We sell screened network cabling for offices and small data rooms. Our customers need a 1U, 24-port Cat6 shielded patch panel, on which the building's fixed cables end in sockets, so that patch cords can be changed without touching the wiring.

1. Volume is 30,000 a year. It is a mid-priced product: cost matters, but the electrical class comes first.
2. It fits a 19-inch rack to IEC 60297: front 482.6 mm wide, one 44.45 mm unit high, M6 screws on 465.1 x 31.75 mm, and a 450 mm opening behind. Other panels sit directly above and below.
3. It reaches at most 140 mm behind the rack's front and weighs at most 2 kg.
4. It has 24 RJ45 sockets to IEC 60603-7 in one row, latch upward. Each contact presses with at least 1 N on any plug within the standard. A latched plug holds against a 50 N pull.
5. Near-end crosstalk loss is at least 54 dB at 100 MHz and 46 dB at 250 MHz, with every test plug of the standard.
6. Installers bring cables of 6 to 7.5 mm, mixed sizes side by side, with solid wires of 22 to 26 AWG. They use the usual LSA punch-down tool, which strikes with about 100 N.
7. Resistance from any socket's screen to the rack's earth is at most 0.1 ohm.
8. It passes power over Ethernet: 57 V, 0.3 A a contact.
9. It carries 50 N of cable hanging at its rear and sags less than 2 mm.
10. The wiring is covered, and can be opened for inspection from the rear aisle without special tools. Opening it leaves no loose parts to drop.
11. The front is plain black round the sockets and shows no fixings but the rack's own.
12. Use is indoors, in dry, dusty rooms. Plastics are self-extinguishing to V-0.
13. We have machining, moulding, electronics assembly, sheet metal and painting in house, and suppliers for castings, extrusions, heat treatment, bare circuit boards, plating, printing, springs, tooling and catalogue hardware.

---

Sizes are in mm: x across from the middle, y rearward from the front face, z up from the underside.

**1. What the rack and the cables demand**
- The front is 43.7 high in a 44.45 unit. That leaves 0.75 to the next panel, so no rivet head may stand out and no tool can work from above.
- The body is 442 wide in the 450 opening.
- The cables pull down with 50 N at the shelf's edge, y 104. About the rivet line at y 10.25 that is 50 x 94 = 4,700 N·mm, the largest lasting load on the sheet metal.

**2. Three boards of eight ports**
- One 24-port board would be some 428 long, and one bad joint among its 384 contact and blade joints would put the whole panel at risk. Three boards of 140 x 65.5 hold 128 such joints each and can be tested apart.
- Ports stand at 15.8 and groups at 144, which leaves 15.6 of solid plate between the windows.

**3. Room for fingers between the wire blocks**
- Each port needs two four-way blocks, 5.8 wide. Sixteen in one row would stand at 7.9 and leave 2.1 between them, too little to lay wires.
- Ports therefore use a front and a rear row in turn. A port's two blocks stand 15.8 apart, with 10 clear between them for the wires and an 8 mm wiring label.

**4. Hanging the tray from both flanges**
- The front plate is 1.5 galvanised steel with flanges 16 deep. The tray is 1 mm galvanised steel: front wall, floor, sides and a raised cable shelf in one piece.
- Riveted to the lower flange alone, the tray would pry about that flange's edge: 50 x 88 / 5.75 = 770 N on six rivets.
- So the top flange's ends turn down as hangers, riveted to the tray's sides. The moment becomes a couple over about 30.5: 4,700 / 30.5 = 154 N, or 77 N a hanger.
- All ten rivets are countersunk. Below, they clear the next panel; at the sides, they clear the cover, which has only 0.5 of play.

**5. A cover that opens rearward**
- A lid screwed from above cannot be reached in a full rack. This 0.8 steel cover slides on the tray's sides, and its front edge goes under the plate's top flange with a gap of 0.2.
- Two captive M3 thumb screws hold it at the rear and leave with it.
- Its hem ends at z 25 and the shelf lies at z 14, so cables leave through an 11 mm gap and the cover slides off over them if they hang down or run straight back.
- Six tongues on the tray earth the cover's bare zinc inside. Their crests lie 3 inside the flange's edge, so the cover is already under the flange when it meets them.

**6. Socket: guiding, latching and pressing**
- The mouth is 12 x 6.9 at the front. With 0.5 degrees of draft it is 11.9 x 6.8 half-way in.
- Two catches share the plug's pull. Each bears on about 1.12 x 1.1, so 25 N gives 20 MPa on the glass-filled PBT.
- The contacts are phosphor bronze hairpins, 0.45 thick, at a pitch of 1.02. They lie on two steps, 1.45 apart in height, which keeps neighbours apart and limits crosstalk.
- Eight contacts sit in an insert that snaps into the housing from the rear. Combs above and below guide their tips through the whole stroke.

**7. Cancelling the plug's crosstalk**
- The plug itself couples its pairs. A four-layer board, whose copper is not drawn here, carries the signals on its two inner layers and earth outside. Crossed tracks and small copper plates oppose the plug's coupling.

**8. Cutting into wires of 0.40 to 0.64**
- Each blade stands at 45 degrees to its wire. With a 0.4 slit in 0.5 strip, flat arms would leave no straight gap: (0.4 - 0.5) x 0.71 = -0.07.
- Each arm therefore leans 3 degrees, in opposite directions. At the wire this offsets them by 0.28 and opens the gap to (0.4 + 0.28 - 0.5) x 0.71 = 0.13, well under the thinnest copper.

**9. One clamp for two unlike cables**
- A screw for every cable would leave 15.8 - 7.5 = 8.3 for a knob and the fingers round it. Twelve clamps, each over two cables, halve the screws.
- The arches close to 4.2 above the shelf, so they squeeze a 6 mm cable. Lifted by 7, the tips clear 8.5.
- A 6 beside a 7.5 tilts the clamp by about 1.5 / 15.8, or 5 degrees. The 3.6 hole round an M3 screw allows that.

**10. Earth by several paths**
- A brass shield wraps each eight-port housing. Seven leaves press on the tray's front wall, and five feet are soldered to the board's earth. Screws and standoffs carry it on to the tray, and a lead joins the tray to the rack.
- Tongues and leaves are drawn as they lie in use; made to that shape, they would only touch. The tongues are therefore set 0.6 below the top flange, so that the 0.8 cover springs them by 0.2. A tongue alone has some 74 N/mm, but the wall above the windows twists with it; that leaves about 20 N/mm, or 4 N each. The leaves, of half-hard strip, are bent 0.4 farther forward than drawn. At 2.4 N/mm a rigid wall would get about 1 N from each; this one bows forward, which leaves an estimated 0.3 to 0.7 N.

**Making, at 30,000 a year**
- Front plate: progressive die, then powder coat, with mating faces masked. Reliefs separate flanges, hangers and ears.
- Tray: pierced and blanked in a die, folded on a brake.
- Cover: pierced and blanked, hemmed, folded, powder coated outside.
- Housings and inserts (PBT-GF30 V0), blocks (PC V0): injection moulded. The catches are cored from the rear, so the housing needs no side slides for them.
- Contacts and blades: phosphor bronze, progressive dies; contacts plated, blades tinned.
- Shields: brass, progressive die, nickel plated; the last folds are made round the housing.
- Clamps: C45, stamped soft, then hardened and zinc plated.
- Boards: etched, laminated, drilled and plated. Labels: die-cut polycarbonate film, 0.25 thick and of a V-0 grade, which plain PET film lacks.
- Bought: rivets, standoffs, clinch nuts, screws, lugs, washer and lead.

**Assembly**
1. Press contacts into inserts, snap these into housings, fit the shields and fold them shut.
2. Press blades into blocks.
3. Set jacks and blocks on the boards, solder, label and test.
4. Clinch standoffs and nuts into the tray; rivet the tray to the plate from below and from both sides. Set the tongues to a 0.6 gauge under the top flange. Clinch the captive screws into the cover.
5. Lower each board behind the top flange, bring it forward under the flange, lower it the last 10 and slide it 3.2 into its window. Drive six screws.
6. Fit clamps and earth lead, then slide the cover on and screw it.

**Check against the brief**
1. Volume: served by dies and moulds. Price: not costed; to be worked out before release.
2. Rack fit: met; 482.6 x 43.7 front, slots for M6 on 465.1 x 31.75, 442 body.
3. Depth: met; 114.5 to the tie fingers, and the loose earth lead loops some 12 farther. Mass: met, 1.5 kg.
4. Contact force: to be tested. The lowest plug is estimated to get 1.0 to 1.3 N, so there is hardly any margin. Latch: catches and pegs are lightly stressed; the solder feet that stop the jack tipping are to be tested.
5. Crosstalk: not yet met for every plug. A mid-range plug is estimated at 56 and 46 dB, but the extreme test plugs up to 2 dB short. The first boards must be trimmed on a network analyser. As even a mid-range plug has nothing to spare at 250 MHz, the crossed tracks and copper plates must be laid out anew for both extremes before release and, if that falls short, the contacts shortened. That costs spring travel, which the contact force can hardly spare, so they would then have to be of beryllium copper and their force tested anew. The model still has the unshortened contacts of phosphor bronze.
6. Cables: met, 4.2 to 8.5 at the clamp. The clamp has no spring, so it does not follow a jacket that creeps; its hold after creep is to be tested and, if it slackens, each screw needs a spring washer. Wires: to be tested; at 22 AWG the blade's arms may set a little and lean on the pocket. Tool blow: to be tested; the floor is estimated to give under 1 mm.
7. Earth resistance: to be tested. Tongues and leaves are set to press, but the resistance of their contacts is not yet known. The cables' own screens can reach earth only if laid bare under the clamps; that joint is to be measured too.
8. Power: contacts carry 0.3 / (0.45 x 0.46) = 1.4 A/mm², which is low. Track heating and insulation are to be tested.
9. Cable load: to be tested; sag is estimated at about 1 mm.
10. Opening: not met. The cover comes off for inspection where the cables hang down or run straight back for some 100 behind the panel; led up or sideways sooner, or hanging from a panel above, they block the cover. Its screws are captive, but once off, the cover is itself a loose part to drop. Before release its rear needs a hinged flap, not drawn here, with captive screws and low enough to turn up in front of those cables; the view of the blocks through it must be tried. Punching wires anew still means drawing the panel forward. Clamp screws stay threaded at full lift, but can be turned right out.
11. Plain front: no fixings show, as rivets are underneath or behind the cover. Black round the sockets: not met. The plate is black, but the sockets' own nickel screens show in its windows, 15.8 - 13 = 2.8 wide between sockets. Their front faces must be painted black, with the contact tabs left bare.
12. Surroundings: V-0 grades are specified for the moulded parts, the label film and the earth lead's PVC insulation. The cable gap is open to dust; a dust test must show whether it needs a brush strip, which is not in the model.
13. Shop: every process is in house or with the named suppliers.

design.py (build123d, millimetres) builds the pieces and their assembly, and ends with product, the parts list, where each made piece names the folder of its shop programs. Its other words: bodies: what moves as one, the first standing still; joins: how the copies of a body hold; joints: a tree, each at 0 in the pose drawn; stops: copies that meet at the end of a range; cables: drawn only; order: each copy with the way it comes from, and how far; show: about six seconds of the product at work; stands: false if it is held, hung or bolted down; mounted: what a wall, door or bench holds; set: formed after fitting; carries: the load of its use; yearly: how many are made in a year; spec: the ratings, loads, sizes and flows of such a product; tools: tool points with their payload.

FILE: design.py
"""1U 24-port Cat6 shielded patch panel."""
from math import cos, dist, radians, sin, tan

from build123d import *


# Front plate: rack 19 1U, IEC 60297. Mild steel and brass are bent at an inside radius of one thickness
PANEL_W, PANEL_H, PLATE_T, CORNER_R = 482.6, 43.7, 1.5, 2
RACK_PITCH, RACK_SLOT = (465.1, 31.75), (11, 7.5)
FLANGE_W, FLANGE_D = 440, 16
RELIEF, HANGER_Y = (0.8, 3.8), 4.5  # reliefs beside each flange and before each hanger
PORT_PITCH, GROUP_PITCH = 15.8, 144
WINDOW, WINDOW_Z = (128.4, 14.3), 18.15
RIVET_Y, SIDE_RIVET_Z, RIVET_D, RIVET_HOLE, RIVET_HEAD, RIVET_CONE = (HANGER_Y + FLANGE_D) / 2, (28, 36), 3, 3.1, 5.4, 120
HANGER_Z = 23  # hangers: the top flange's ends turn down inside the cover and carry the tray's sides

# Cover
BODY_W, COVER_D, COVER_T, COVER_TOP, COVER_BOTTOM = 442, 98, 0.8, 42, 12
COVER_FRONT, NOSE_Y, HANGER_SLOT = 3.2, 1.8, (3.8, FLANGE_D + 0.5)  # its edges at the front plate
REAR_W, REAR_Z, HEM_W, HEM_L = 437, 25, 406, 3.5  # its rear flange, hemmed over the cables
COVER_SCREW_X, COVER_SCREW_Z, COVER_HOLE = 211, 33, 5.5

# Tray; its sides are the cover's rails, and their rear ends turn in to take the cover's screws
BODY_D, TRAY_T, TRAY_W, WALL_Y, WALL_TOP = 114.5, 1, 433, 1.8, 33
TRAY_WINDOW, TRAY_WINDOW_Z = (129.4, 19), 16.5
SIDE_X, SIDE_Y, SIDE_TOP = BODY_W / 2 - COVER_T - 0.5, (4.8, 70.5), COVER_TOP - COVER_T - 0.1
RETURN_X, RETURN_Y, RETURN_Z = COVER_SCREW_X - 6, COVER_D - COVER_T, (COVER_SCREW_Z - 5.5, COVER_SCREW_Z + 5.5)
TONGUE_W, TONGUE_PITCH, CREST_Y, TONGUE_RISE, FLARE_L, FLARE_ANGLE = 5, 72, 13, 5, 4, 25  # six tongues press on the cover's bare zinc once its edge is under the top flange
STEP_Y, SHELF_Z, SHELF_D = 73, 14, 104
FINGER_NECK, FINGER_HEAD, FINGER_R = 8, (12, 4.5), 1
CLAMP_Y, EARTH_X, NUT_HOLE = 84, -209.5, {3: 4.2, 4: 5.4}
STANDOFF_D, STANDOFF_H = 4.2, 5

# Board; the heights of jacks and blocks count from its upper face
BOARD_W, BOARD_Y, BOARD_T = 140, (3.5, 69), 1.6
BOARD_Z = PLATE_T + STANDOFF_H + BOARD_T
EARTH_POSTS = [(i * PORT_PITCH, 24.5) for i in (-3, 0, 3)]
POSTS = EARTH_POSTS + [(x, 65) for x, _ in EARTH_POSTS]
POST_HOLE, PEG_HOLE, FOOT_HOLE, PIN_HOLE, BLADE_HOLE = 3.2, 3.25, 1.6, 0.9, 1

# Jack: RJ45, IEC 60603-7, latch upward
MOUTH_W, MOUTH_Z = 12, (5.85, 12.75)  # the draft leaves 11.9 x 6.8 half-way in
LATCH_W, LATCH_Z, KEY_W, CATCH_Y, STOP_Y, PIN_PITCH = 6.3, 14.3, 4.06, 2.4, 8.6, 1.02
JACK_W, JACK_Z, JACK_D, DRAFT = 126.6, (3.2, 16.45), 18.3, 0.5
DECK_Z, HOOD_W, ROOF_Z, STOP_Z, RECESS_D, WALL_SLOTS = 13.9, 8.6, 15.4, 10.4, 6.5, (1.1, 1.7)
COMB_Y, COMB_Z, LOWER_COMB_Z = (11, 12.2), 8.44, 6.5  # the housing's comb and the insert's meet tip to tip, and part the contacts over their whole stroke
COMB_H, COMB_SLOT = 1, (0.56, 0.72)  # a slot's depth, and its width at root and mouth
PEGS, PEG_D, PEG_L, PEG_SEAT = [(i * PORT_PITCH, COMB_Y[0]) for i in (-2, -1, 1, 2)], 3.1, 4.2, 4.2  # they enter the board before the tails

# Contact insert and contacts of spring-hard strip. Sizes in twos are of the short and the long contact, whose legs lie on two steps
INSERT_W, INSERT_Y, INSERT_H, INSERT_WALL, INSERT_PLAY = 10.2, (2, 18.2), 5.8, 0.8, 0.1
RAIL_W, RAIL_Y, RAIL_Z, GROOVE_W, GROOVE_H = 11.6, 11.5, 4.5, 0.7, 0.5
SNAP_ROOT, SNAP_T, SNAP_Y, SNAP_Z = 3.4, 0.8, COMB_Y[0] - 0.25, 6.6
CONTACT_T, CONTACT_W, CONTACT_R, SPRING_W, BARB_W, BARB_L = 0.45, 0.46, 0.9, 0.66, 0.79, 0.8
RUN_Z, GRIP_Y, TAIL_Y, TAIL_L = (0.9, 2.35), (4.9, 7.4), (7.1, 9.64), 3
ARM_AT, ARM_ANGLE, ARM_L, PRELOAD = (3.2, 5.2), 21, 10, (2.5, 1.2)  # degrees by which the comb holds the arm down; the lowest plug gets 1.1 N
ARM_HALF = [(SPRING_W / 2, 0), (CONTACT_W / 2, 1.5), (CONTACT_W / 2, ARM_L)]
TAIL_HALF = [(SPRING_W / 2, -0.1), (CONTACT_W / 2, -0.4), (CONTACT_W / 2, 0.6 - TAIL_L), (CONTACT_W / 4, -TAIL_L)]
HAIRPIN_R, HAIRPIN_TURN = CONTACT_R + CONTACT_T / 2, 90 - ARM_ANGLE / 2  # two like bends with a straight crown between them
CROWN = [(ARM_AT[1] - z - CONTACT_T / 2 - HAIRPIN_R * (1 + cos(radians(ARM_ANGLE)))) / sin(radians(HAIRPIN_TURN)) for z in RUN_Z]
HAIRPIN_Y = [ARM_AT[0] + HAIRPIN_R * sin(radians(ARM_ANGLE)) + crown * cos(radians(HAIRPIN_TURN)) for crown in CROWN]

# Jack shield
SHIELD_T, SHIELD_W, SHIELD_TOP = 0.2, 127.4, 16.7
CUTOUT_Z, CUTOUT = 5.7, [(13, 12.9), (6.7, 14.7), (4.5, SHIELD_TOP)]  # width and top of each step
TAB_Z, TAB_H, TAB_L, TAB_ANGLE = 9.3, 2.4, 5.5, 86  # a plug's shell bends each tab out 0.2
SHIELD_Z, SHIELD_D, FOOT_W, SIDE_FOOT_Y = JACK_Z[0] + SHIELD_T, JACK_D + SHIELD_T + 0.05, 1.2, 7
LEAF_W, LEAF_L, LEAF_LEAN, LEAF_GAP = 3, 6.5, 7, 0.3  # leaves stand up from the roof and press on the tray's front wall
LOCK_W, LOCK_L, LOCK_Y = 3, 2.5, 12  # lock tabs fold under the housing and over the rear flap
REAR_FEET = [(x, SHIELD_D - SHIELD_T / 2) for x, _ in EARTH_POSTS]
SIDE_FEET = [(s * (SHIELD_W - SHIELD_T) / 2, SIDE_FOOT_Y) for s in (-1, 1)]

# Punch-down blocks: LSA type for 22 to 26 AWG
BLOCK, BLOCK_FLOOR, WAY_PITCH, POCKET, ROW_Y = (5.8, 16.6, 14), 1.2, 3.81, 2.8, (53, 36)
WIRE_W, WIRE_Z, RIB_GAP, RIB_T, BLADE_ANGLE, NECK_HOLE = 1.6, 7.7, 1, 0.5, 45, 1.2  # only two thin ribs pinch the insulation
BLADE_T, BLADE_W, BLADE_TOP, NECK_W, NECK_BARB, PIN_W = 0.5, 3.1, 11, 1, 1.19, 0.7
TINE_Z, TINE_TIPS, TINE_LEAN, TINE_R = 5.5, 2.1, 3, 2  # short tines, stiff enough to cut the insulation; each springs 0.13 in its pocket
SLIT_W, EYE_Z, EYE_D, VEE = 0.4, 5.6, 0.9, (1.5, 1.2)  # aslant, the slit's edges leave the wire 0.13 before they spring
BLADE_HALF = [(PIN_W / 3, -TAIL_L), (PIN_W / 2, 0.5 - TAIL_L), (PIN_W / 2, 0), (NECK_BARB / 2, 0.4), (NECK_BARB / 2, 0.7), (NECK_W / 2, 0.7),
              (NECK_W / 2, BLOCK_FLOOR), (BLADE_W / 2, BLOCK_FLOOR), (BLADE_W / 2, TINE_Z + 0.5), (TINE_TIPS / 2, BLADE_TOP)]
SLIT_HALF = [(VEE[0] / 2, BLADE_TOP), (SLIT_W / 2, BLADE_TOP - VEE[1]), (SLIT_W / 2, EYE_Z)]
LABEL, LABEL_R = (8, 16, 0.25), 0.5

# Twin clamp of hardened steel: it can squeeze a cable of 5.5 by 1.3, rocks to suit two unlike cables, and opens over one of 8
CLAMP_T, CLAMP_W, CLAMP_R, CLAMP_HOLE, CLAMP_LIFT = 0.7, 14, 1.2, 3.6, 7
ARCH_R, ARCH_H, ARCH_ANGLE, WING_FLAT, TIP_ANGLE, WING_TIP = 2.5, 4.2, 70, 1.2, 45, 2.8
ARCH_RADII = CLAMP_R + CLAMP_T + ARCH_R
WING_RISE = (ARCH_H - ARCH_RADII * (1 - cos(radians(ARCH_ANGLE)))) / sin(radians(ARCH_ANGLE))
WING_ROOT = (PORT_PITCH - WING_FLAT) / 2 - ARCH_RADII * sin(radians(ARCH_ANGLE)) - WING_RISE * cos(radians(ARCH_ANGLE))
WING = [(CLAMP_R, ARCH_ANGLE, WING_RISE), (ARCH_R, -ARCH_ANGLE, WING_FLAT), (ARCH_R, -TIP_ANGLE, WING_TIP)]  # each bend and the straight after it

# Screws and earth lead
M3_PITCH, THUMB_L, WASHER_T = 0.5, 12, 0.5
COVER_SCREW_L, COVER_SCREW_LIFT, RETAINER_H = 8, 5, 3.2
LUG_T, LUG_L, BARREL_D, LEAD_D = 0.8, {4: 12, 6: 16}, 3.9, 3

GROUPS = [i * GROUP_PITCH for i in (-1, 0, 1)]
PORTS = [(i - 3.5) * PORT_PITCH for i in range(8)]
WALLS = [x + PORT_PITCH / 2 for x in PORTS[:-1]]
PINS = [((3.5 - i) * PIN_PITCH, TAIL_Y[i % 2]) for i in range(8)]  # contacts 1 to 8
COMB_W = 2 * PINS[0][0] + COMB_SLOT[0]
BLOCKS = [(x + s * PORT_PITCH / 2, ROW_Y[i % 2]) for i, x in enumerate(PORTS) for s in (1, -1)]
WAYS = [(i - 1.5) * WAY_PITCH for i in range(4)]
FLOOR_RIVETS_AT = [(g + x, RIVET_Y) for g in GROUPS for x, _ in EARTH_POSTS[::2]]  # between the ports, clear of their tails
FLOOR_RIVETS = [Pos(x, y) * Rot(X=180) for x, y in FLOOR_RIVETS_AT]
SIDE_RIVETS = [Pos(s * SIDE_X, RIVET_Y, z) * Rot(Y=s * 90) for s in (-1, 1) for z in SIDE_RIVET_Z]
HANGER_X, RIVET_GRIP = SIDE_X - TRAY_T, PLATE_T + TRAY_T
CLAMPS = [(g + x, CLAMP_Y) for g in GROUPS for x in WALLS[::2]]
FINGERS = [g + x for g in GROUPS for x in PORTS]
TONGUES = [(i - 2.5) * TONGUE_PITCH for i in range(6)]
REAR_NUTS = [Pos(s * COVER_SCREW_X, RETURN_Y, COVER_SCREW_Z) * Rot(X=-90) for s in (-1, 1)]
SHELF_NUTS, EARTH_NUT = [Pos(x, y, SHELF_Z) for x, y in CLAMPS], Pos(EARTH_X, CLAMP_Y, SHELF_Z)
ON_BASE = (Align.CENTER, Align.MIN)
FROM_FRONT, UPRIGHT = (Align.CENTER, Align.MIN, Align.MIN), (Align.CENTER, Align.CENTER, Align.MIN)


def across(y):
    """A plane parallel to the front, y behind it."""
    return Plane.XZ.offset(-y)


def folded(middle, t, r=None):
    """Section of a sheet of thickness t that is folded along this middle line, at an inside radius of r or one thickness."""
    with BuildSketch() as section:
        with BuildLine():
            if len(middle) > 2:
                FilletPolyline(*middle, radius=(r or t) + t / 2)
            else:
                Line(*middle)
        trace(line_width=t)
    return section.sketch


def slant(start, length, angle):
    """The point that lies this far from another, at this angle."""
    return start[0] + length * cos(radians(angle)), start[1] + length * sin(radians(angle))


def band(w, z0, z1, xs=(0,)):
    """Rectangles w wide from z0 to z1, one at each x."""
    with BuildSketch() as bands:
        with Locations([(x, z0) for x in xs]):
            Rectangle(w, z1 - z0, align=ON_BASE)
    return bands.sketch


def drafted(section, y0, y1, angle):
    """A prism from y0 to y1 that narrows toward the front by this angle."""
    with BuildPart() as prism:
        extrude(across(y0) * section, abs(y1 - y0), dir=(0, y1 - y0, 0))
        draft(prism.faces().filter_by(Axis.Y, reverse=True), across(y0), angle)
    return prism.part


def mirrored(half):
    """A whole outline from its right half."""
    return [*half, *[(-x, *rest) for x, *rest in reversed(half)]]


def edges_at(builder, along, axis, place):
    """The edges that run along one axis and lie at this place on another."""
    return builder.edges().filter_by(along).filter_by_position(axis, place - 0.01, place + 0.01)


def make_front_plate():
    t = PLATE_T
    with BuildPart() as plate:
        with BuildSketch(Plane.XZ):
            RectangleRounded(PANEL_W, PANEL_H, CORNER_R, align=ON_BASE)
            with Locations((0, PANEL_H / 2)):
                with GridLocations(*RACK_PITCH, 2, 2):
                    SlotOverall(*RACK_SLOT, mode=Mode.SUBTRACT)
                with GridLocations(0, PANEL_H - RELIEF[1], 1, 2):  # room for the flanges and their reliefs
                    Rectangle(FLANGE_W + 2 * RELIEF[0], RELIEF[1], mode=Mode.SUBTRACT)
        extrude(amount=-t)
        with BuildSketch(Plane.YZ):
            add(folded([(FLANGE_D, t / 2), (t / 2, t / 2), (t / 2, PANEL_H - t / 2), (FLANGE_D, PANEL_H - t / 2)], t))
        extrude(amount=FLANGE_W / 2, both=True)
        with Locations([(s * FLANGE_W / 2, 2 * t, PANEL_H) for s in (-1, 1)]):  # hangers, with their reliefs
            Box(2 * (FLANGE_W / 2 - HANGER_X + 2 * t + RELIEF[0]), FLANGE_D, 2 * t, align=(Align.CENTER, Align.MIN, Align.MAX), mode=Mode.SUBTRACT)
        with BuildSketch(across(HANGER_Y)):
            add(folded(mirrored([(HANGER_X - t / 2, HANGER_Z), (HANGER_X - t / 2, PANEL_H - t / 2)]), t))
        extrude(amount=HANGER_Y - FLANGE_D)
        fillet([*plate.edges().filter_by(Axis.Z).group_by(Axis.Y)[-1].group_by(Axis.Z)[0], *edges_at(plate, Axis.X, Axis.Z, HANGER_Z)], CORNER_R)
        with BuildSketch(Plane.XZ):
            with Locations([(g, WINDOW_Z) for g in GROUPS]):
                Rectangle(*WINDOW)
        extrude(amount=-t, mode=Mode.SUBTRACT)
        with Locations(FLOOR_RIVETS):
            CounterSinkHole(RIVET_HOLE / 2, RIVET_HEAD / 2, t, RIVET_CONE)
        with Locations(SIDE_RIVETS):
            Hole(RIVET_HOLE / 2, RIVET_GRIP)
    return plate.part


def tongue():
    """Middle line of one of the tray's tongues, from the top of its front wall."""
    y, crest = WALL_Y + TRAY_T / 2, (CREST_Y, COVER_TOP - COVER_T - TRAY_T / 2)
    return [(y, WALL_TOP), (y, crest[1] - (CREST_Y - y) * tan(radians(TONGUE_RISE))), crest, slant(crest, FLARE_L, -FLARE_ANGLE)]


def make_tray():
    t = TRAY_T
    wall, floor, shelf, side, rear = WALL_Y + t / 2, PLATE_T + t / 2, SHELF_Z - t / 2, SIDE_X - t / 2, RETURN_Y - t / 2
    with BuildPart() as tray:
        with BuildSketch(Plane.YZ):  # front wall, floor, step and shelf
            add(folded([(wall, WALL_TOP), (wall, floor), (STEP_Y, floor), (STEP_Y, shelf), (SHELF_D, shelf)], t))
        extrude(amount=TRAY_W / 2, both=True)
        fillet([*edges_at(tray, Axis.Y, Axis.Z, WALL_TOP), *edges_at(tray, Axis.Z, Axis.Y, SHELF_D)], CORNER_R)
        with BuildSketch(*[Plane.YZ.offset(x) for x in TONGUES]):
            add(folded(tongue(), t))
        extrude(amount=TONGUE_W / 2, both=True)
        with BuildSketch(across(SIDE_Y[0])):  # sides
            add(folded(mirrored([(side, SIDE_TOP), (side, floor)]), t))
        extrude(amount=SIDE_Y[0] - SIDE_Y[1])
        with BuildSketch(across(SIDE_Y[1])):
            add(band(t, RETURN_Z[0], SIDE_TOP, (-side, side)))
        extrude(amount=SIDE_Y[1] - (RETURN_Y - 2 * t))
        with BuildSketch(Plane.XY.offset(RETURN_Z[0])):  # returns
            add([folded([(s * side, SIDE_Y[1]), (s * side, rear), (s * RETURN_X, rear)], t) for s in (-1, 1)])
        extrude(amount=RETURN_Z[1] - RETURN_Z[0])
        fillet([*edges_at(tray, Axis.X, Axis.Z, SIDE_TOP), *[e for s in (-1, 1) for e in edges_at(tray, Axis.Y, Axis.X, s * RETURN_X)]], CORNER_R)
        with BuildSketch(Plane.XY.offset(SHELF_Z)):  # fingers for cable ties
            add(band(FINGER_NECK, SHELF_D, BODY_D, FINGERS))
            with Locations([(x, BODY_D - FINGER_HEAD[1]) for x in FINGERS]):
                RectangleRounded(*FINGER_HEAD, FINGER_R, align=ON_BASE)
        extrude(amount=-t)
        with BuildSketch(across(WALL_Y)):
            with Locations([(g, TRAY_WINDOW_Z) for g in GROUPS]):
                Rectangle(*TRAY_WINDOW)
        extrude(amount=-t, mode=Mode.SUBTRACT)
        with Locations(FLOOR_RIVETS):
            Hole(RIVET_HOLE / 2, RIVET_GRIP)
        with Locations(SIDE_RIVETS):
            CounterSinkHole(RIVET_HOLE / 2, RIVET_HEAD / 2, t, RIVET_CONE)
        with Locations([(g + x, y) for g in GROUPS for x, y in POSTS]):
            Hole(STANDOFF_D / 2, PLATE_T + t)
        for d, places in ((3, REAR_NUTS + SHELF_NUTS), (4, [EARTH_NUT])):
            with Locations(places):
                Hole(NUT_HOLE[d] / 2, t)
    return tray.part


def make_cover():
    t = COVER_T
    side, top, rear, hem = (BODY_W - t) / 2, COVER_TOP - t / 2, COVER_D - t / 2, REAR_Z + 2 * t
    with BuildPart() as cover:
        with BuildSketch(across(COVER_FRONT)):
            add(folded(mirrored([(side, COVER_BOTTOM), (side, top)]), t))
        extrude(amount=COVER_FRONT - (COVER_D - 2 * t))
        with BuildSketch(Plane.YZ):
            add(folded([(COVER_FRONT, top), (rear, top), (rear, hem)], t))
        extrude(amount=REAR_W / 2, both=True)
        with BuildSketch(across(COVER_FRONT)):  # the sides run on to the front plate
            add(band(t, COVER_BOTTOM, COVER_TOP - 3 * t, (-side, side)))
        extrude(amount=COVER_FRONT - NOSE_Y)
        fillet([*edges_at(cover, Axis.X, Axis.Z, COVER_BOTTOM), *edges_at(cover, Axis.Y, Axis.Z, hem)], CORNER_R)
        with BuildSketch(Plane.YZ):
            with BuildLine():
                curl = JernArc((rear, hem), (0, -1), 1.5 * t, -180)
                Line(curl @ 1, curl @ 1 + (0, HEM_L))
            trace(line_width=t)
        extrude(amount=HEM_W / 2, both=True)
        with Locations([(s * (BODY_W / 2 - 2 * t - HANGER_SLOT[0] / 2), 0, COVER_TOP - t) for s in (-1, 1)]):
            Box(*HANGER_SLOT, t, align=FROM_FRONT, mode=Mode.SUBTRACT)
        with Locations(REAR_NUTS):
            Hole(COVER_HOLE / 2, t)
    return cover.part


def make_board():
    with BuildPart() as board:
        with BuildSketch():
            add(band(BOARD_W, *BOARD_Y))
            for d, places in ((POST_HOLE, POSTS), (PEG_HOLE, PEGS), (FOOT_HOLE, REAR_FEET + SIDE_FEET),
                              (PIN_HOLE, [(p + x, y) for p in PORTS for x, y in PINS]),
                              (BLADE_HOLE, [(x, y + w) for x, y in BLOCKS for w in WAYS])):
                with Locations(places):
                    Circle(d / 2, mode=Mode.SUBTRACT)
        extrude(amount=BOARD_T)
    return board.part


def plug_cavity():
    """The hollow of one port that opens to the front."""
    with BuildPart() as cavity:
        add(drafted(band(MOUTH_W, *MOUTH_Z), SHIELD_T, COMB_Y[0], -DRAFT))
        recess = band(CUTOUT[0][0], TAB_Z - TAB_H / 2 - 0.3, TAB_Z + TAB_H / 2 + 0.3)  # for the shield's tabs
        add(drafted(recess, SHIELD_T, RECESS_D, -DRAFT))
        with BuildSketch(across(SHIELD_T)):  # stepped keyway
            add(band(LATCH_W, STOP_Z, LATCH_Z))
            add(band(KEY_W, STOP_Z, SHIELD_TOP))
        extrude(amount=SHIELD_T - CATCH_Y)
        with Locations((0, STOP_Y, STOP_Z)), GridLocations(2 * LATCH_W, 0, 2, 1):  # the plug's stops, each side of its nose
            Box(LATCH_W, COMB_Y[0], SHIELD_TOP, align=FROM_FRONT, mode=Mode.SUBTRACT)
    return cavity.part


def comb_slots(root, rise):
    """A slot for each contact, with its mouth so far over its root."""
    with BuildSketch() as slots:
        with Locations([(x, root) for x, _ in PINS]):
            Polygon(*mirrored([(COMB_SLOT[0] / 2, 0), (COMB_SLOT[1] / 2, rise)]), align=None)
    return slots.sketch

def rear_cavity():
    """The hollow of one port that opens to the rear."""
    with BuildPart() as cavity:
        for section, start in ((band(LATCH_W, MOUTH_Z[1] - 0.2, ROOF_Z), CATCH_Y),  # for the latch, behind its catch
                               (band(INSERT_W + 2 * INSERT_PLAY, -1, INSERT_H + 2 * INSERT_PLAY), INSERT_Y[0] - 2 * INSERT_PLAY),  # for the insert
                               (band(RAIL_W + 2 * INSERT_PLAY, RAIL_Z - INSERT_PLAY, INSERT_H + INSERT_PLAY), RAIL_Y),  # for its rails
                               (band(INSERT_W, RAIL_Z, STOP_Z), COMB_Y[1]),  # behind the comb
                               (band(RAIL_W + 0.4, INSERT_H + 1.1, MOUTH_Z[1]), COMB_Y[1])):
            add(drafted(section, start, JACK_D, DRAFT))
        with BuildSketch(across(COMB_Y[0])):  # the comb slopes as the contacts do
            add(band(COMB_W + 2 * INSERT_PLAY, RAIL_Z, COMB_Z - COMB_H))
            add(comb_slots(COMB_Z, -COMB_H))
        extrude(amount=(COMB_Y[1] - COMB_Y[0]) / cos(radians(ARM_ANGLE)), dir=(0, cos(radians(ARM_ANGLE)), sin(radians(ARM_ANGLE))))
    return cavity.part


def wall_cores():
    """The slots that thin the wall between two ports from front and rear."""
    front, rear = [band(w, RAIL_Z, MOUTH_Z[1]) for w in WALL_SLOTS]
    return drafted(front, SHIELD_T, RECESS_D, -DRAFT), drafted(rear, RECESS_D + 1, JACK_D, DRAFT)


def make_jack_housing():
    with BuildPart() as housing:
        with BuildSketch(mode=Mode.PRIVATE) as outline:
            add(band(JACK_W, JACK_Z[0], DECK_Z))
            add(band(HOOD_W, *JACK_Z, PORTS))
        add(drafted(outline.sketch, COMB_Y[0], SHIELD_T, DRAFT))
        add(drafted(outline.sketch, COMB_Y[0], JACK_D, -DRAFT))
        with Locations(PEGS):
            Cylinder(PEG_SEAT / 2, JACK_Z[0], align=UPRIGHT)
            Cylinder(PEG_D / 2, 2 * PEG_L)
        chamfer(housing.edges().group_by(Axis.Z)[0], 0.8)
        with Locations([(x, 0) for x in PORTS]):
            add(plug_cavity(), mode=Mode.SUBTRACT)
            add(rear_cavity(), mode=Mode.SUBTRACT)
        with Locations([(x, 0) for x in WALLS]):
            add(wall_cores(), mode=Mode.SUBTRACT)
    return housing.part


def make_contact_insert():
    (front, rear), channel = INSERT_Y, INSERT_W - 2 * INSERT_WALL
    with BuildPart() as insert:
        with BuildSketch(across(RAIL_Y)):
            add(band(INSERT_W, 0, INSERT_H))
            add(band(RAIL_W, RAIL_Z, INSERT_H))
        extrude(amount=RAIL_Y - rear)
        with BuildSketch(Plane.YZ):  # two arms that duck under the comb and snap up before it
            Polygon((front, 0), (SNAP_ROOT, 0), (SNAP_ROOT, RAIL_Z), (SNAP_Y, RAIL_Z), (SNAP_Y, SNAP_Z), (SNAP_Y - 0.5, SNAP_Z),
                    (STOP_Y, RAIL_Z + SNAP_T), (front, RAIL_Z + SNAP_T), align=None)
        extrude(amount=INSERT_W / 2, both=True)
        with Locations((0, front)):
            Box(channel, RAIL_Y - front, SNAP_Z, align=FROM_FRONT, mode=Mode.SUBTRACT)
            Box(channel, RAIL_Y - front, INSERT_WALL, align=FROM_FRONT)
        with Locations((0, RAIL_Y + INSERT_WALL, RUN_Z[0] + GROOVE_H)):
            Box(channel, rear - RAIL_Y, INSERT_H, align=FROM_FRONT, mode=Mode.SUBTRACT)
        with BuildSketch(across(RAIL_Y)):  # the lower comb, which also stops a contact that is pressed too far
            add(band(COMB_W, INSERT_H, LOWER_COMB_Z + COMB_H))
            add(comb_slots(LOWER_COMB_Z, COMB_H), mode=Mode.SUBTRACT)
        extrude(amount=-INSERT_WALL)
        for y, z in zip(GRIP_Y, RUN_Z):  # the two steps
            with Locations((0, y)):
                Box(channel, RAIL_Y - y, z + GROOVE_H, align=FROM_FRONT)
        for n, (x, y) in enumerate(PINS):  # a groove for each contact, which turns down into a hole for its tail
            inner, outer, start, z = y - CONTACT_T / 2, y + CONTACT_T / 2, GRIP_Y[n % 2], RUN_Z[n % 2]
            with BuildSketch(Plane.YZ.offset(x)) as groove:
                Polygon((start, z), (inner, z), (inner, 0), (outer, 0), (outer, z + GROOVE_H), (start, z + GROOVE_H), align=None)
                chamfer(groove.vertices().sort_by_distance((inner, z))[0], 0.6 * CONTACT_R)
            extrude(amount=GROOVE_W / 2, both=True, mode=Mode.SUBTRACT)
    return insert.part


def make_contact(n):
    """The spring is wider than the arm that the plug rubs, and than the pointed tail."""
    t, z = CONTACT_T, RUN_Z[n] + CONTACT_T / 2
    with BuildPart() as contact:
        with BuildSketch(Plane.YZ):
            with BuildLine():
                knee = FilletPolyline((TAIL_Y[n], TAIL_HALF[0][1]), (TAIL_Y[n], z), (HAIRPIN_Y[n], z), radius=HAIRPIN_R)
                bend = JernArc(knee @ 1, knee % 1, HAIRPIN_R, -HAIRPIN_TURN)
                crown = Line(bend @ 1, bend @ 1 + (bend % 1) * CROWN[n])
                JernArc(crown @ 1, crown % 1, HAIRPIN_R, -HAIRPIN_TURN)
            trace(line_width=t)
        extrude(amount=SPRING_W / 2, both=True)
        for plane, half in ((Plane(Pos(0, *ARM_AT) * Rot(X=ARM_ANGLE)), ARM_HALF), (across(TAIL_Y[n]), TAIL_HALF)):
            with BuildSketch(plane):
                Polygon(*mirrored(half), align=None)
            extrude(amount=t / 2, both=True)
        with Locations((0, GRIP_Y[n], RUN_Z[n])):
            Box(BARB_W, BARB_L, t, align=FROM_FRONT)
    return contact.part


def make_short_contact():
    return make_contact(0)


def make_long_contact():
    return make_contact(1)


def leaf():
    """Middle line of one of the shield's leaves, from its root in the roof."""
    knee = (WALL_Y + TRAY_T + SHIELD_T / 2 + LEAF_L * sin(radians(LEAF_LEAN)), SHIELD_TOP - SHIELD_T / 2)
    return [(knee[0] - 3 * SHIELD_T, knee[1]), knee, slant(knee, LEAF_L, 90 + LEAF_LEAN)]


def make_jack_shield(shut=True):
    """The rear flap and the lock tabs are folded shut once the housing is in."""
    t, a = SHIELD_T, radians(TAB_ANGLE)
    side, top, rear = (SHIELD_W - t) / 2, SHIELD_TOP - t / 2, SHIELD_D - t / 2

    def last_fold(corner, end, heading):
        return [corner, end] if shut else [slant(corner, dist(corner, end) - 1.5 * t * (2 - radians(90)), heading)]

    flap = last_fold((rear, top), (rear, SHIELD_Z), 0)
    with BuildPart() as shield:
        with BuildSketch(Plane.XY.offset(SHIELD_Z)):
            add(folded(mirrored([(side, JACK_D), (side, t / 2)]), t))
        extrude(amount=SHIELD_TOP - 3 * t - SHIELD_Z)
        with BuildSketch(Plane.YZ):
            add(folded([(t / 2, SHIELD_Z), (t / 2, top), *flap], t))
        extrude(amount=SHIELD_W / 2 - 3 * t, both=True)
        for plane, root, corner, heading in ((across(LOCK_Y), TAB_Z, JACK_Z[0] - t / 2, -90), (Plane.XY.offset(TAB_Z), LOCK_Y, SHIELD_D + 0.75 * t, 90)):
            with BuildSketch(plane):  # lock tabs
                add(folded([(side, root), *last_fold((side, corner), (side - LOCK_L, corner), heading)], t))
                mirror(about=Plane.YZ)
            extrude(amount=LOCK_W / 2, both=True)
        with BuildSketch(Plane.XZ):
            for w, z in CUTOUT:
                add(band(w, CUTOUT_Z, z, PORTS))
        extrude(amount=-3 * t, mode=Mode.SUBTRACT)
        with BuildSketch(Plane.XY.offset(TAB_Z)):  # tabs that rub on the plug's shell
            root = CUTOUT[0][0] / 2
            tab = [(root, 0), (root - 2 * t, 0), (root - 2 * t - TAB_L * cos(a), TAB_L * sin(a))]
            with Locations([(x, t / 2) for x in PORTS]):
                add([folded([(s * x, y) for x, y in tab], t) for s in (-1, 1)])
        extrude(amount=TAB_H / 2, both=True)
        with Locations([(x, leaf()[0][0], top - t) for x in WALLS]):
            Box(LEAF_W + 2 * LEAF_GAP, LEAF_L + 2 * t + LEAF_GAP, 2 * t, align=FROM_FRONT, mode=Mode.SUBTRACT)
        with BuildSketch(*[Plane.YZ.offset(x) for x in WALLS]):
            add(folded(leaf(), t))
        extrude(amount=LEAF_W / 2, both=True)
        feet = [Pos(x, *flap[-1]) * Rot(X=180 if shut else -90) for x, _ in REAR_FEET]
        with Locations(feet + [Pos(x, y, SHIELD_Z) * Rot(180, 0, 90) for x, y in SIDE_FEET]):
            Box(FOOT_W, t, SHIELD_Z + TAIL_L, align=UPRIGHT)
    return shield.part


def make_block():
    w, length, h = BLOCK
    with BuildPart() as block:
        with BuildSketch():
            RectangleRounded(w, length, 0.6)
        extrude(amount=h, taper=DRAFT)
        with Locations([Pos(0, y, h) * Rot(X=90) for y in WAYS]):  # a blade stands corner to corner in each pocket
            add(drafted(band(POCKET, -POCKET / 2, POCKET / 2), 0, BLOCK_FLOOR - h, DRAFT), mode=Mode.SUBTRACT)
        ribs = POCKET / 2 + RIB_T
        for x0, x1, gap in ((-w, -ribs, WIRE_W), (-ribs, ribs, RIB_GAP), (ribs, w, WIRE_W)):  # wire slots with their lead-ins
            with BuildSketch(Plane.YZ.offset(x0)):
                with Locations([(y, 0) for y in WAYS]):
                    Polygon(*mirrored([(gap / 2 - 0.05, WIRE_Z), (gap / 2, h - 1.5), (RIB_GAP, h)]), align=None)
            extrude(amount=x1 - x0, mode=Mode.SUBTRACT)
        with Locations([(0, y) for y in WAYS]):
            Hole(NECK_HOLE / 2)
    return block.part


def make_blade():
    with BuildPart() as blade:
        for s in (-1, 1):  # each half with its tine
            with BuildSketch(Plane.YZ):
                add(folded([(0, -TAIL_L), (0, TINE_Z), slant((0, TINE_Z), BLADE_TOP, 90 - s * TINE_LEAN)], BLADE_T, TINE_R))
            extrude(amount=s * BLADE_W)
        with BuildSketch(Plane.XZ):
            Polygon(*mirrored(BLADE_HALF + SLIT_HALF), align=None)
            with Locations((0, EYE_Z)):
                SlotOverall(2 * EYE_D, EYE_D, rotation=90, mode=Mode.SUBTRACT)
        extrude(amount=BLADE_W, both=True, mode=Mode.INTERSECT)
    return blade.part


def make_label():
    with BuildPart() as label:
        with BuildSketch():
            RectangleRounded(*LABEL[:2], LABEL_R)
        extrude(amount=LABEL[2])
    return label.part


def make_clamp():
    t = CLAMP_T
    with BuildPart() as clamp:
        with BuildSketch(Plane.XZ):
            with BuildLine():
                wing = Line((0, t / 2), (WING_ROOT, t / 2))
                for r, turn, run in WING:
                    bend = JernArc(wing @ 1, wing % 1, r + t / 2, turn)
                    wing = Line(bend @ 1, bend @ 1 + (bend % 1) * run)
            trace(line_width=t)
            mirror(about=Plane.YZ)
        extrude(amount=CLAMP_W / 2, both=True)
        Hole(CLAMP_HOLE / 2)
    return clamp.part


# Bought parts; the teeth of washers, clinch nuts and standoffs are left off
def make_pan_screw(d, length, head_d, head_h):
    """ISO 7045."""
    with BuildPart() as screw:
        Cylinder(head_d / 2, head_h, align=UPRIGHT)
        fillet(screw.edges().sort_by(Axis.Z)[-1], head_h / 2)
        with Locations((0, 0, -length)):
            Cylinder(d / 2, length, align=UPRIGHT)
        with Locations([Pos(Z=head_h) * Rot(Z=turn) for turn in (0, 90)]):
            Box(d, d / 5, head_h, mode=Mode.SUBTRACT)
    return screw.part


def make_knurled_screw(length, head_d, head_h, shoulder_h=0, shoulder_d=5, d=3):
    """Slotted; a shoulder has a rounded edge for the clamp to rock on."""
    with BuildPart() as screw:
        if shoulder_h:
            Cylinder(shoulder_d / 2, shoulder_h, align=UPRIGHT)
            fillet(screw.edges().sort_by(Axis.Z)[0], 0.4)
        for size, z, h in ((d, -length, length), (head_d, shoulder_h, head_h)):
            with Locations((0, 0, z)):
                Cylinder(size / 2, h, align=UPRIGHT)
        with Locations((0, 0, shoulder_h + head_h)):  # slot and knurl
            Box(head_d, 1, 3, mode=Mode.SUBTRACT)
            with PolarLocations(head_d / 2 + 0.1, 18, 10):
                Cylinder(0.4, 2 * head_h, mode=Mode.SUBTRACT)
    return screw.part


def make_ring(outer, inner, h):
    """Washers and standoffs."""
    with BuildPart() as ring:
        Cylinder(outer / 2, h, align=UPRIGHT)
        Hole(inner / 2)
    return ring.part


def make_clinch(bore, outer, h, shank_d, shank_l=0.9):
    """Clinch nuts, and the retainer of a captive screw."""
    with BuildPart() as clinch:
        Cylinder(outer / 2, h, align=UPRIGHT)
        Cylinder(shank_d / 2, 2 * shank_l)
        Hole(bore / 2)
    return clinch.part


def make_rivet():
    """Countersunk blind rivet, as set from outside."""
    r, head, grip = RIVET_D / 2, RIVET_HEAD / 2, RIVET_GRIP
    with BuildPart() as rivet:
        with BuildSketch(Plane.XZ):
            Polygon((0, 0), (head, 0), (r, (r - head) / tan(radians(RIVET_CONE / 2))), (r, -grip), (1.5 * r, -grip), (1.5 * r, -grip - r), (0, -grip - r), align=None)
        revolve(axis=Axis.Z)
    return rivet.part


def make_lug(outer, hole, length):
    """DIN 46234 ring lug, its barrel toward +y."""
    with BuildPart() as lug:
        Cylinder(outer / 2, LUG_T, align=UPRIGHT)
        Box(LEAD_D, length, LUG_T, align=FROM_FRONT)
        Hole(hole / 2)
        with BuildSketch(across(length)):
            Circle(BARREL_D / 2, align=ON_BASE)
        extrude(amount=5)
    return lug.part


if __name__ == "__main__":
    board, housing, shield, insert = make_board(), make_jack_housing(), make_jack_shield(), make_contact_insert()
    short, long, block, blade, label = make_short_contact(), make_long_contact(), make_block(), make_blade(), make_label()
    clamp, thumb_screw, rivet, m3 = make_clamp(), make_knurled_screw(THUMB_L, 8, 6, 6), make_rivet(), make_pan_screw(3, 6, 5.6, 2.4)
    standoff, nut = make_ring(STANDOFF_D, 3, STANDOFF_H), make_clinch(3, 6.3, 1.5, NUT_HOLE[3])
    retainer, cover_screw = make_clinch(3.2, 8, RETAINER_H, COVER_HOLE, 0.75), make_knurled_screw(COVER_SCREW_L, 10, 5)
    boards = [Pos(g, 0, BOARD_Z) for g in GROUPS]
    ports = [b * Pos(x, 0) for b in boards for x in PORTS]
    blocks = [b * Pos(x, y) for b in boards for x, y in BLOCKS]
    posts = [b * Pos(x, y) for b in boards for x, y in POSTS]
    behind = Pos(Z=-TRAY_T) * Rot(X=180)
    assembly = Compound(children=[
        Location() * make_front_plate(),  # Front plate-1
        Location() * make_tray(),  # Tray-1
        Location() * make_cover(),  # Cover-1
        *[p * rivet for p in FLOOR_RIVETS + SIDE_RIVETS],  # Rivet
        *[p * Pos(Z=PLATE_T - BOARD_Z) * standoff for p in posts],  # Standoff
        *[p * behind * nut for p in REAR_NUTS + SHELF_NUTS],  # Clinch nut
        EARTH_NUT * behind * make_clinch(4, 7.9, 2, NUT_HOLE[4]),  # Earth nut-1
        *[b * Pos(Z=-BOARD_T) * board for b in boards],  # Board
        *[p * m3 for p in posts],  # Board screw
        *[b * housing for b in boards],  # Jack housing
        *[b * shield for b in boards],  # Jack shield
        *[p * insert for p in ports],  # Contact insert
        *[p * Pos(x, 0) * short for p in ports for x, _ in PINS[0::2]],  # Short contact
        *[p * Pos(x, 0) * long for p in ports for x, _ in PINS[1::2]],  # Long contact
        *[b * block for b in blocks],  # Punch-down block
        *[b * Pos(0, y) * Rot(Z=BLADE_ANGLE) * blade for b in blocks for y in WAYS],  # Blade
        *[p * Pos(0, ROW_Y[i % 2]) * label for i, p in enumerate(ports)],  # Wiring label
        *[p * clamp for p in SHELF_NUTS],  # Twin clamp
        *[p * Pos(Z=CLAMP_T) * thumb_screw for p in SHELF_NUTS],  # Thumb screw
        *[p * Pos(Z=COVER_T) * retainer for p in REAR_NUTS],  # Screw retainer
        *[p * Pos(Z=COVER_T + RETAINER_H) * cover_screw for p in REAR_NUTS],  # Cover screw
        EARTH_NUT * make_lug(8, 4.3, LUG_L[4]),  # Earth lug-1
        EARTH_NUT * Pos(Z=LUG_T) * make_ring(8, 4.3, WASHER_T),  # Earth washer-1
        EARTH_NUT * Pos(Z=LUG_T + WASHER_T) * make_pan_screw(4, 6, 8, 3.1),  # Earth screw-1
        Pos(GROUP_PITCH, SHELF_D) * Rot(Z=90) * make_lug(11, 6.5, LUG_L[6]),  # Rack lug-1
    ])


def copies(name, count, batch=0):
    """The names of one batch of so many copies."""
    return [f"{name}-{batch * count + i + 1}" for i in range(count)]


def contacts(count, batch):
    return copies("Short contact", count // 2, batch) + copies("Long contact", count // 2, batch)


def put(names, way=(0, 0, 1), travel=20):
    return {"put": names, "from": way, "travel": travel}


def board_steps(g):
    """One eight-port board is built aside, then lowered into the tray and slid forward into its window."""
    ports, blocks = range(8 * g, 8 * g + 8), range(16 * g, 16 * g + 16)
    return [
        *[{"group": f"insert {p}", "steps": [{"put": copies("Contact insert", 1, p)}, put(contacts(8, p))]} for p in ports],
        {"group": f"jack {g}", "steps": [{"put": copies("Jack housing", 1, g)}, *[put([f"@insert {p}"], (0, 1, 0)) for p in ports],
                                         put(copies("Jack shield", 1, g), (0, -1, 0), 40)]},
        *[{"group": f"block {b}", "steps": [{"put": copies("Punch-down block", 1, b)}, put(copies("Blade", 4, b))]} for b in blocks],
        {"group": f"board {g}", "steps": [{"put": copies("Board", 1, g)}, put([f"@jack {g}"]), *[put([f"@block {b}"]) for b in blocks],
                                          put(copies("Wiring label", 8, g))]},
        {"put": [f"@board {g}"], "path": [[0, 3.2, 0], [0, 0, 10], [0, FLANGE_D, 0], [0, 0, PANEL_H]]},
    ]


def m3_thread(length):
    return [{"male": True, "d": 3, "pitch": M3_PITCH, "from": [0, 0, 0], "to": [0, 0, -length]}]


def joint(name, kind, at, axis, end, on="frame", **more):
    return {"name": name, "type": kind, "on": on, "moves": name, "at": at, "axis": axis, "range": [0, end], **more}


UNDONE, THUMB_UNDONE, SLACKENED = [360 * mm / M3_PITCH for mm in (COVER_SCREW_LIFT, THUMB_L, CLAMP_LIFT)]  # degrees
COVER_SCREWS = {"left screw": UNDONE, "right screw": UNDONE}
THUMB_SCREWS = {f"thumb screw {n}": SLACKENED for n in range(1, len(CLAMPS) + 1)}
LIFTS = {f"clamp {n}": CLAMP_LIFT for n in range(1, len(CLAMPS) + 1)}
STANDOFFS, NUTS = copies("Standoff", 3 * len(POSTS)), copies("Clinch nut", len(REAR_NUTS + SHELF_NUTS)) + ["Earth nut-1"]

RIVETS, RETAINERS = copies("Rivet", len(FLOOR_RIVETS + SIDE_RIVETS)), copies("Screw retainer", len(REAR_NUTS))
STEEL = {"material": "steel", "finish": "zinc steel"}
CAPTIVE = {"bought": "captive thumb screw M3x8, self-clinching", **STEEL}

product = {
    "name": "1U 24-port Cat6 shielded patch panel",
    "yearly": 30000,
    "pieces": {
        "Front plate": {"folder": "front_plate", "material": "galvanised steel DX51D", "finish": "#333335 paint"},
        "Tray": {"folder": "tray", "material": "galvanised steel DX51D", "finish": "zinc steel"},
        "Cover": {"folder": "cover", "material": "galvanised steel DX51D", "finish": "#333335 paint"},
        "Board": {"folder": "board", "material": "FR4", "finish": "green plastic"},
        "Jack housing": {"folder": "jack_housing", "material": "PBT-GF30 V0", "finish": "black plastic"},
        "Jack shield": {"folder": "jack_shield", "material": "brass C260", "finish": "nickel", "set": True},
        "Contact insert": {"folder": "contact_insert", "material": "PBT-GF30 V0", "finish": "black plastic"},
        "Short contact": {"folder": "short_contact", "material": "phosphor bronze", "finish": "gold"},
        "Long contact": {"folder": "long_contact", "material": "phosphor bronze", "finish": "gold"},
        "Punch-down block": {"folder": "block", "material": "PC V0", "finish": "white plastic"},
        "Blade": {"folder": "blade", "material": "phosphor bronze", "finish": "tin"},
        "Wiring label": {"folder": "label", "material": "PC V0", "finish": "white plastic"},
        "Twin clamp": {"folder": "clamp", "material": "steel C45", "finish": "zinc steel"},
        "Rivet": {"bought": "countersunk blind rivet 3x6, ISO 15980", "set": True, **STEEL},
        "Standoff": {"bought": "STANDOFF M3x5"},
        "Clinch nut": {"bought": "CLINCH M3"},
        "Earth nut": {"bought": "CLINCH M4"},
        "Board screw": {"bought": "ISO7045 M3x6"},
        "Cover screw": {**CAPTIVE, "threads": m3_thread(COVER_SCREW_L)},
        "Screw retainer": CAPTIVE,
        "Earth screw": {"bought": "ISO7045 M4x6"},
        "Thumb screw": {"bought": "knurled thumb screw M3x12, slotted", **STEEL, "threads": m3_thread(THUMB_L)},
        "Earth washer": {"bought": "toothed washer DIN 6798 A4.3", **STEEL},
        "Earth lug": {"bought": "ring lug DIN 46234 4-2.5", "material": "copper", "finish": "tin"},
        "Rack lug": {"bought": "ring lug DIN 46234 6-2.5", "material": "copper", "finish": "tin"},  # hangs on its lead until screwed to the rack
    },
    "bodies": {
        "frame": ["Front plate-1"], "cover": ["Cover-1", *RETAINERS],
        **{name: [f"Cover screw-{n}"] for n, name in enumerate(COVER_SCREWS, 1)},
        **{name: [f"Thumb screw-{n}"] for n, name in enumerate(THUMB_SCREWS, 1)},
        **{name: [f"Twin clamp-{n}"] for n, name in enumerate(LIFTS, 1)},
    },
    "joins": [
        *[[c, "Tray-1" if n < len(FLOOR_RIVETS) else "Front plate-1", "stake"] for n, c in enumerate(RIVETS)],
        # Standoffs, nuts and retainers are self-clinching: the sheet flows into their undercuts
        *[[c, "Tray-1", "press"] for c in STANDOFFS + NUTS], *[[c, "Cover-1", "press"] for c in RETAINERS],
        *[[f"Jack shield-{g}", f"{piece}-{g}", how] for g in (1, 2, 3) for piece, how in (("Jack housing", "crimp"), ("Board", "solder"))],
        *[[c, f"Jack housing-{g + 1}", "snap"] for g in range(3) for c in copies("Contact insert", 8, g)],
        *[[c, f"Contact insert-{p + 1}", "press"] for p in range(24) for c in contacts(8, p)],
        *[[c, f"Punch-down block-{b + 1}", "press"] for b in range(48) for c in copies("Blade", 4, b)],
        *[[c, f"Board-{g + 1}", "solder"] for g in range(3) for c in contacts(64, g) + copies("Blade", 64, g)],
        *[[c, f"Board-{g + 1}", "glue"] for g in range(3) for c in copies("Wiring label", 8, g)],
    ],
    "joints": [
        joint("cover", "slide", [0, CREST_Y, COVER_TOP], [0, 1, 0], BODY_D, comes_out=True, after=COVER_SCREWS, holds_by=["Cover screw-1", "Clinch nut-1"]),
        # The captive screws leave with the cover
        *[joint(name, "screw", [s * COVER_SCREW_X, COVER_D, COVER_SCREW_Z], [0, 1, 0], UNDONE, "cover", pitch=M3_PITCH) for s, name in zip((-1, 1), COVER_SCREWS)],
        *[joint(name, "screw", [*at, SHELF_Z], [0, 0, 1], THUMB_UNDONE, pitch=M3_PITCH, comes_out=True) for name, at in zip(THUMB_SCREWS, CLAMPS)],
        # A slack clamp also swivels on its screw, and comes off with it
        *[joint(name, "slide", [*at, SHELF_Z], [0, 0, 1], CLAMP_LIFT, after={f"thumb screw {n}": SLACKENED}, holds_by=[f"Thumb screw-{n}", f"Twin clamp-{n}"])
          for n, (name, at) in enumerate(zip(LIFTS, CLAMPS), 1)],
    ],
    "stops": [{"joint": "cover", "at": 0, "between": ["Cover-1", "Tray-1"]}],
    "cables": [{"d": LEAD_D, "finish": "#7fa82a plastic", "through": [  # the earth lead, laid under the shelf
        ["frame", [EARTH_X, CLAMP_Y + LUG_L[4], SHELF_Z + BARREL_D / 2], [0, 1, 0]],
        ["frame", [FINGERS[0], BODY_D + 10, SHELF_Z / 2], [1, 0, -0.5]],
        ["frame", [-GROUP_PITCH, SHELF_D, BARREL_D / 2], [1, 0, 0]],
        ["frame", [GROUP_PITCH - LUG_L[6], SHELF_D, BARREL_D / 2], [1, 0, 0]]]}],
    "order": [
        {"put": ["Front plate-1"]},
        {"group": "tray", "steps": [{"put": ["Tray-1"]}, put(STANDOFFS + NUTS[2:], (0, 0, -1)), put(NUTS[:2], (0, -1, 0))]},
        put(["@tray"], (0, 1, 0)),
        put(RIVETS[:6], (0, 0, -1)), put(RIVETS[6:8], (-1, 0, 0)), put(RIVETS[8:], (1, 0, 0)),
        *[step for g in range(3) for step in board_steps(g)],
        put(copies("Board screw", 3 * len(POSTS)), travel=40),
        put(copies("Twin clamp", len(CLAMPS))),
        put(copies("Thumb screw", len(CLAMPS))),
        put(["Earth lug-1"], (0, 1, 0), 40), put(["Earth washer-1"]), put(["Earth screw-1"]), put(["Rack lug-1"], (0, 1, 0)),
        put(["Cover-1"], (0, 1, 0), BODY_D),
        *[put([f"Screw retainer-{n}", f"Cover screw-{n}"], (0, 1, 0)) for n in (1, 2)],
    ],
    "show": [{"move": move, "seconds": 0.8} for move in (COVER_SCREWS, {"cover": BODY_D}, THUMB_SCREWS, LIFTS)]
    + [{"move": dict.fromkeys(move, 0), "seconds": 0.8} for move in (LIFTS, THUMB_SCREWS, ["cover"], COVER_SCREWS)],
    "carries": [{"on": ["Tray-1"], "newtons": 50}],  # the cables, which hang on the shelf alone
    "stands": False,
    "mounted": ["Front plate-1"],
    "spec": {
        "size": [PANEL_W, BODY_D, PANEL_H], "grams": 1500, "watts": 0,
        "mates": [["Front plate-1", "rack 19 1U"], ["Jack housing-1", "RJ45 jack"]],
        "swap": {"pull": [0, -1, 0], "grip": "Front plate-1", "tools": True},
        "amps": {"Long contact-1": 0.3, "Blade-1": 0.3},  # power over Ethernet
        "loads": [{"on": "Jack housing-2", "newtons": 50, "way": [0, -1, 0],
                   "at": [PORTS[4] + (KEY_W + LATCH_W) / 4, CATCH_Y, BOARD_Z + (LATCH_Z + ROOF_Z) / 2]},  # a plug's pull, which two catches share
                  {"on": "Punch-down block-2", "newtons": 100, "way": [0, 0, -1]},  # the punch-down tool
                  {"on": "Tray-1", "newtons": 50, "way": [0, 0, -1], "at": [0, SHELF_D, SHELF_Z]}],  # the cables, on the shelf's edge
    },
}
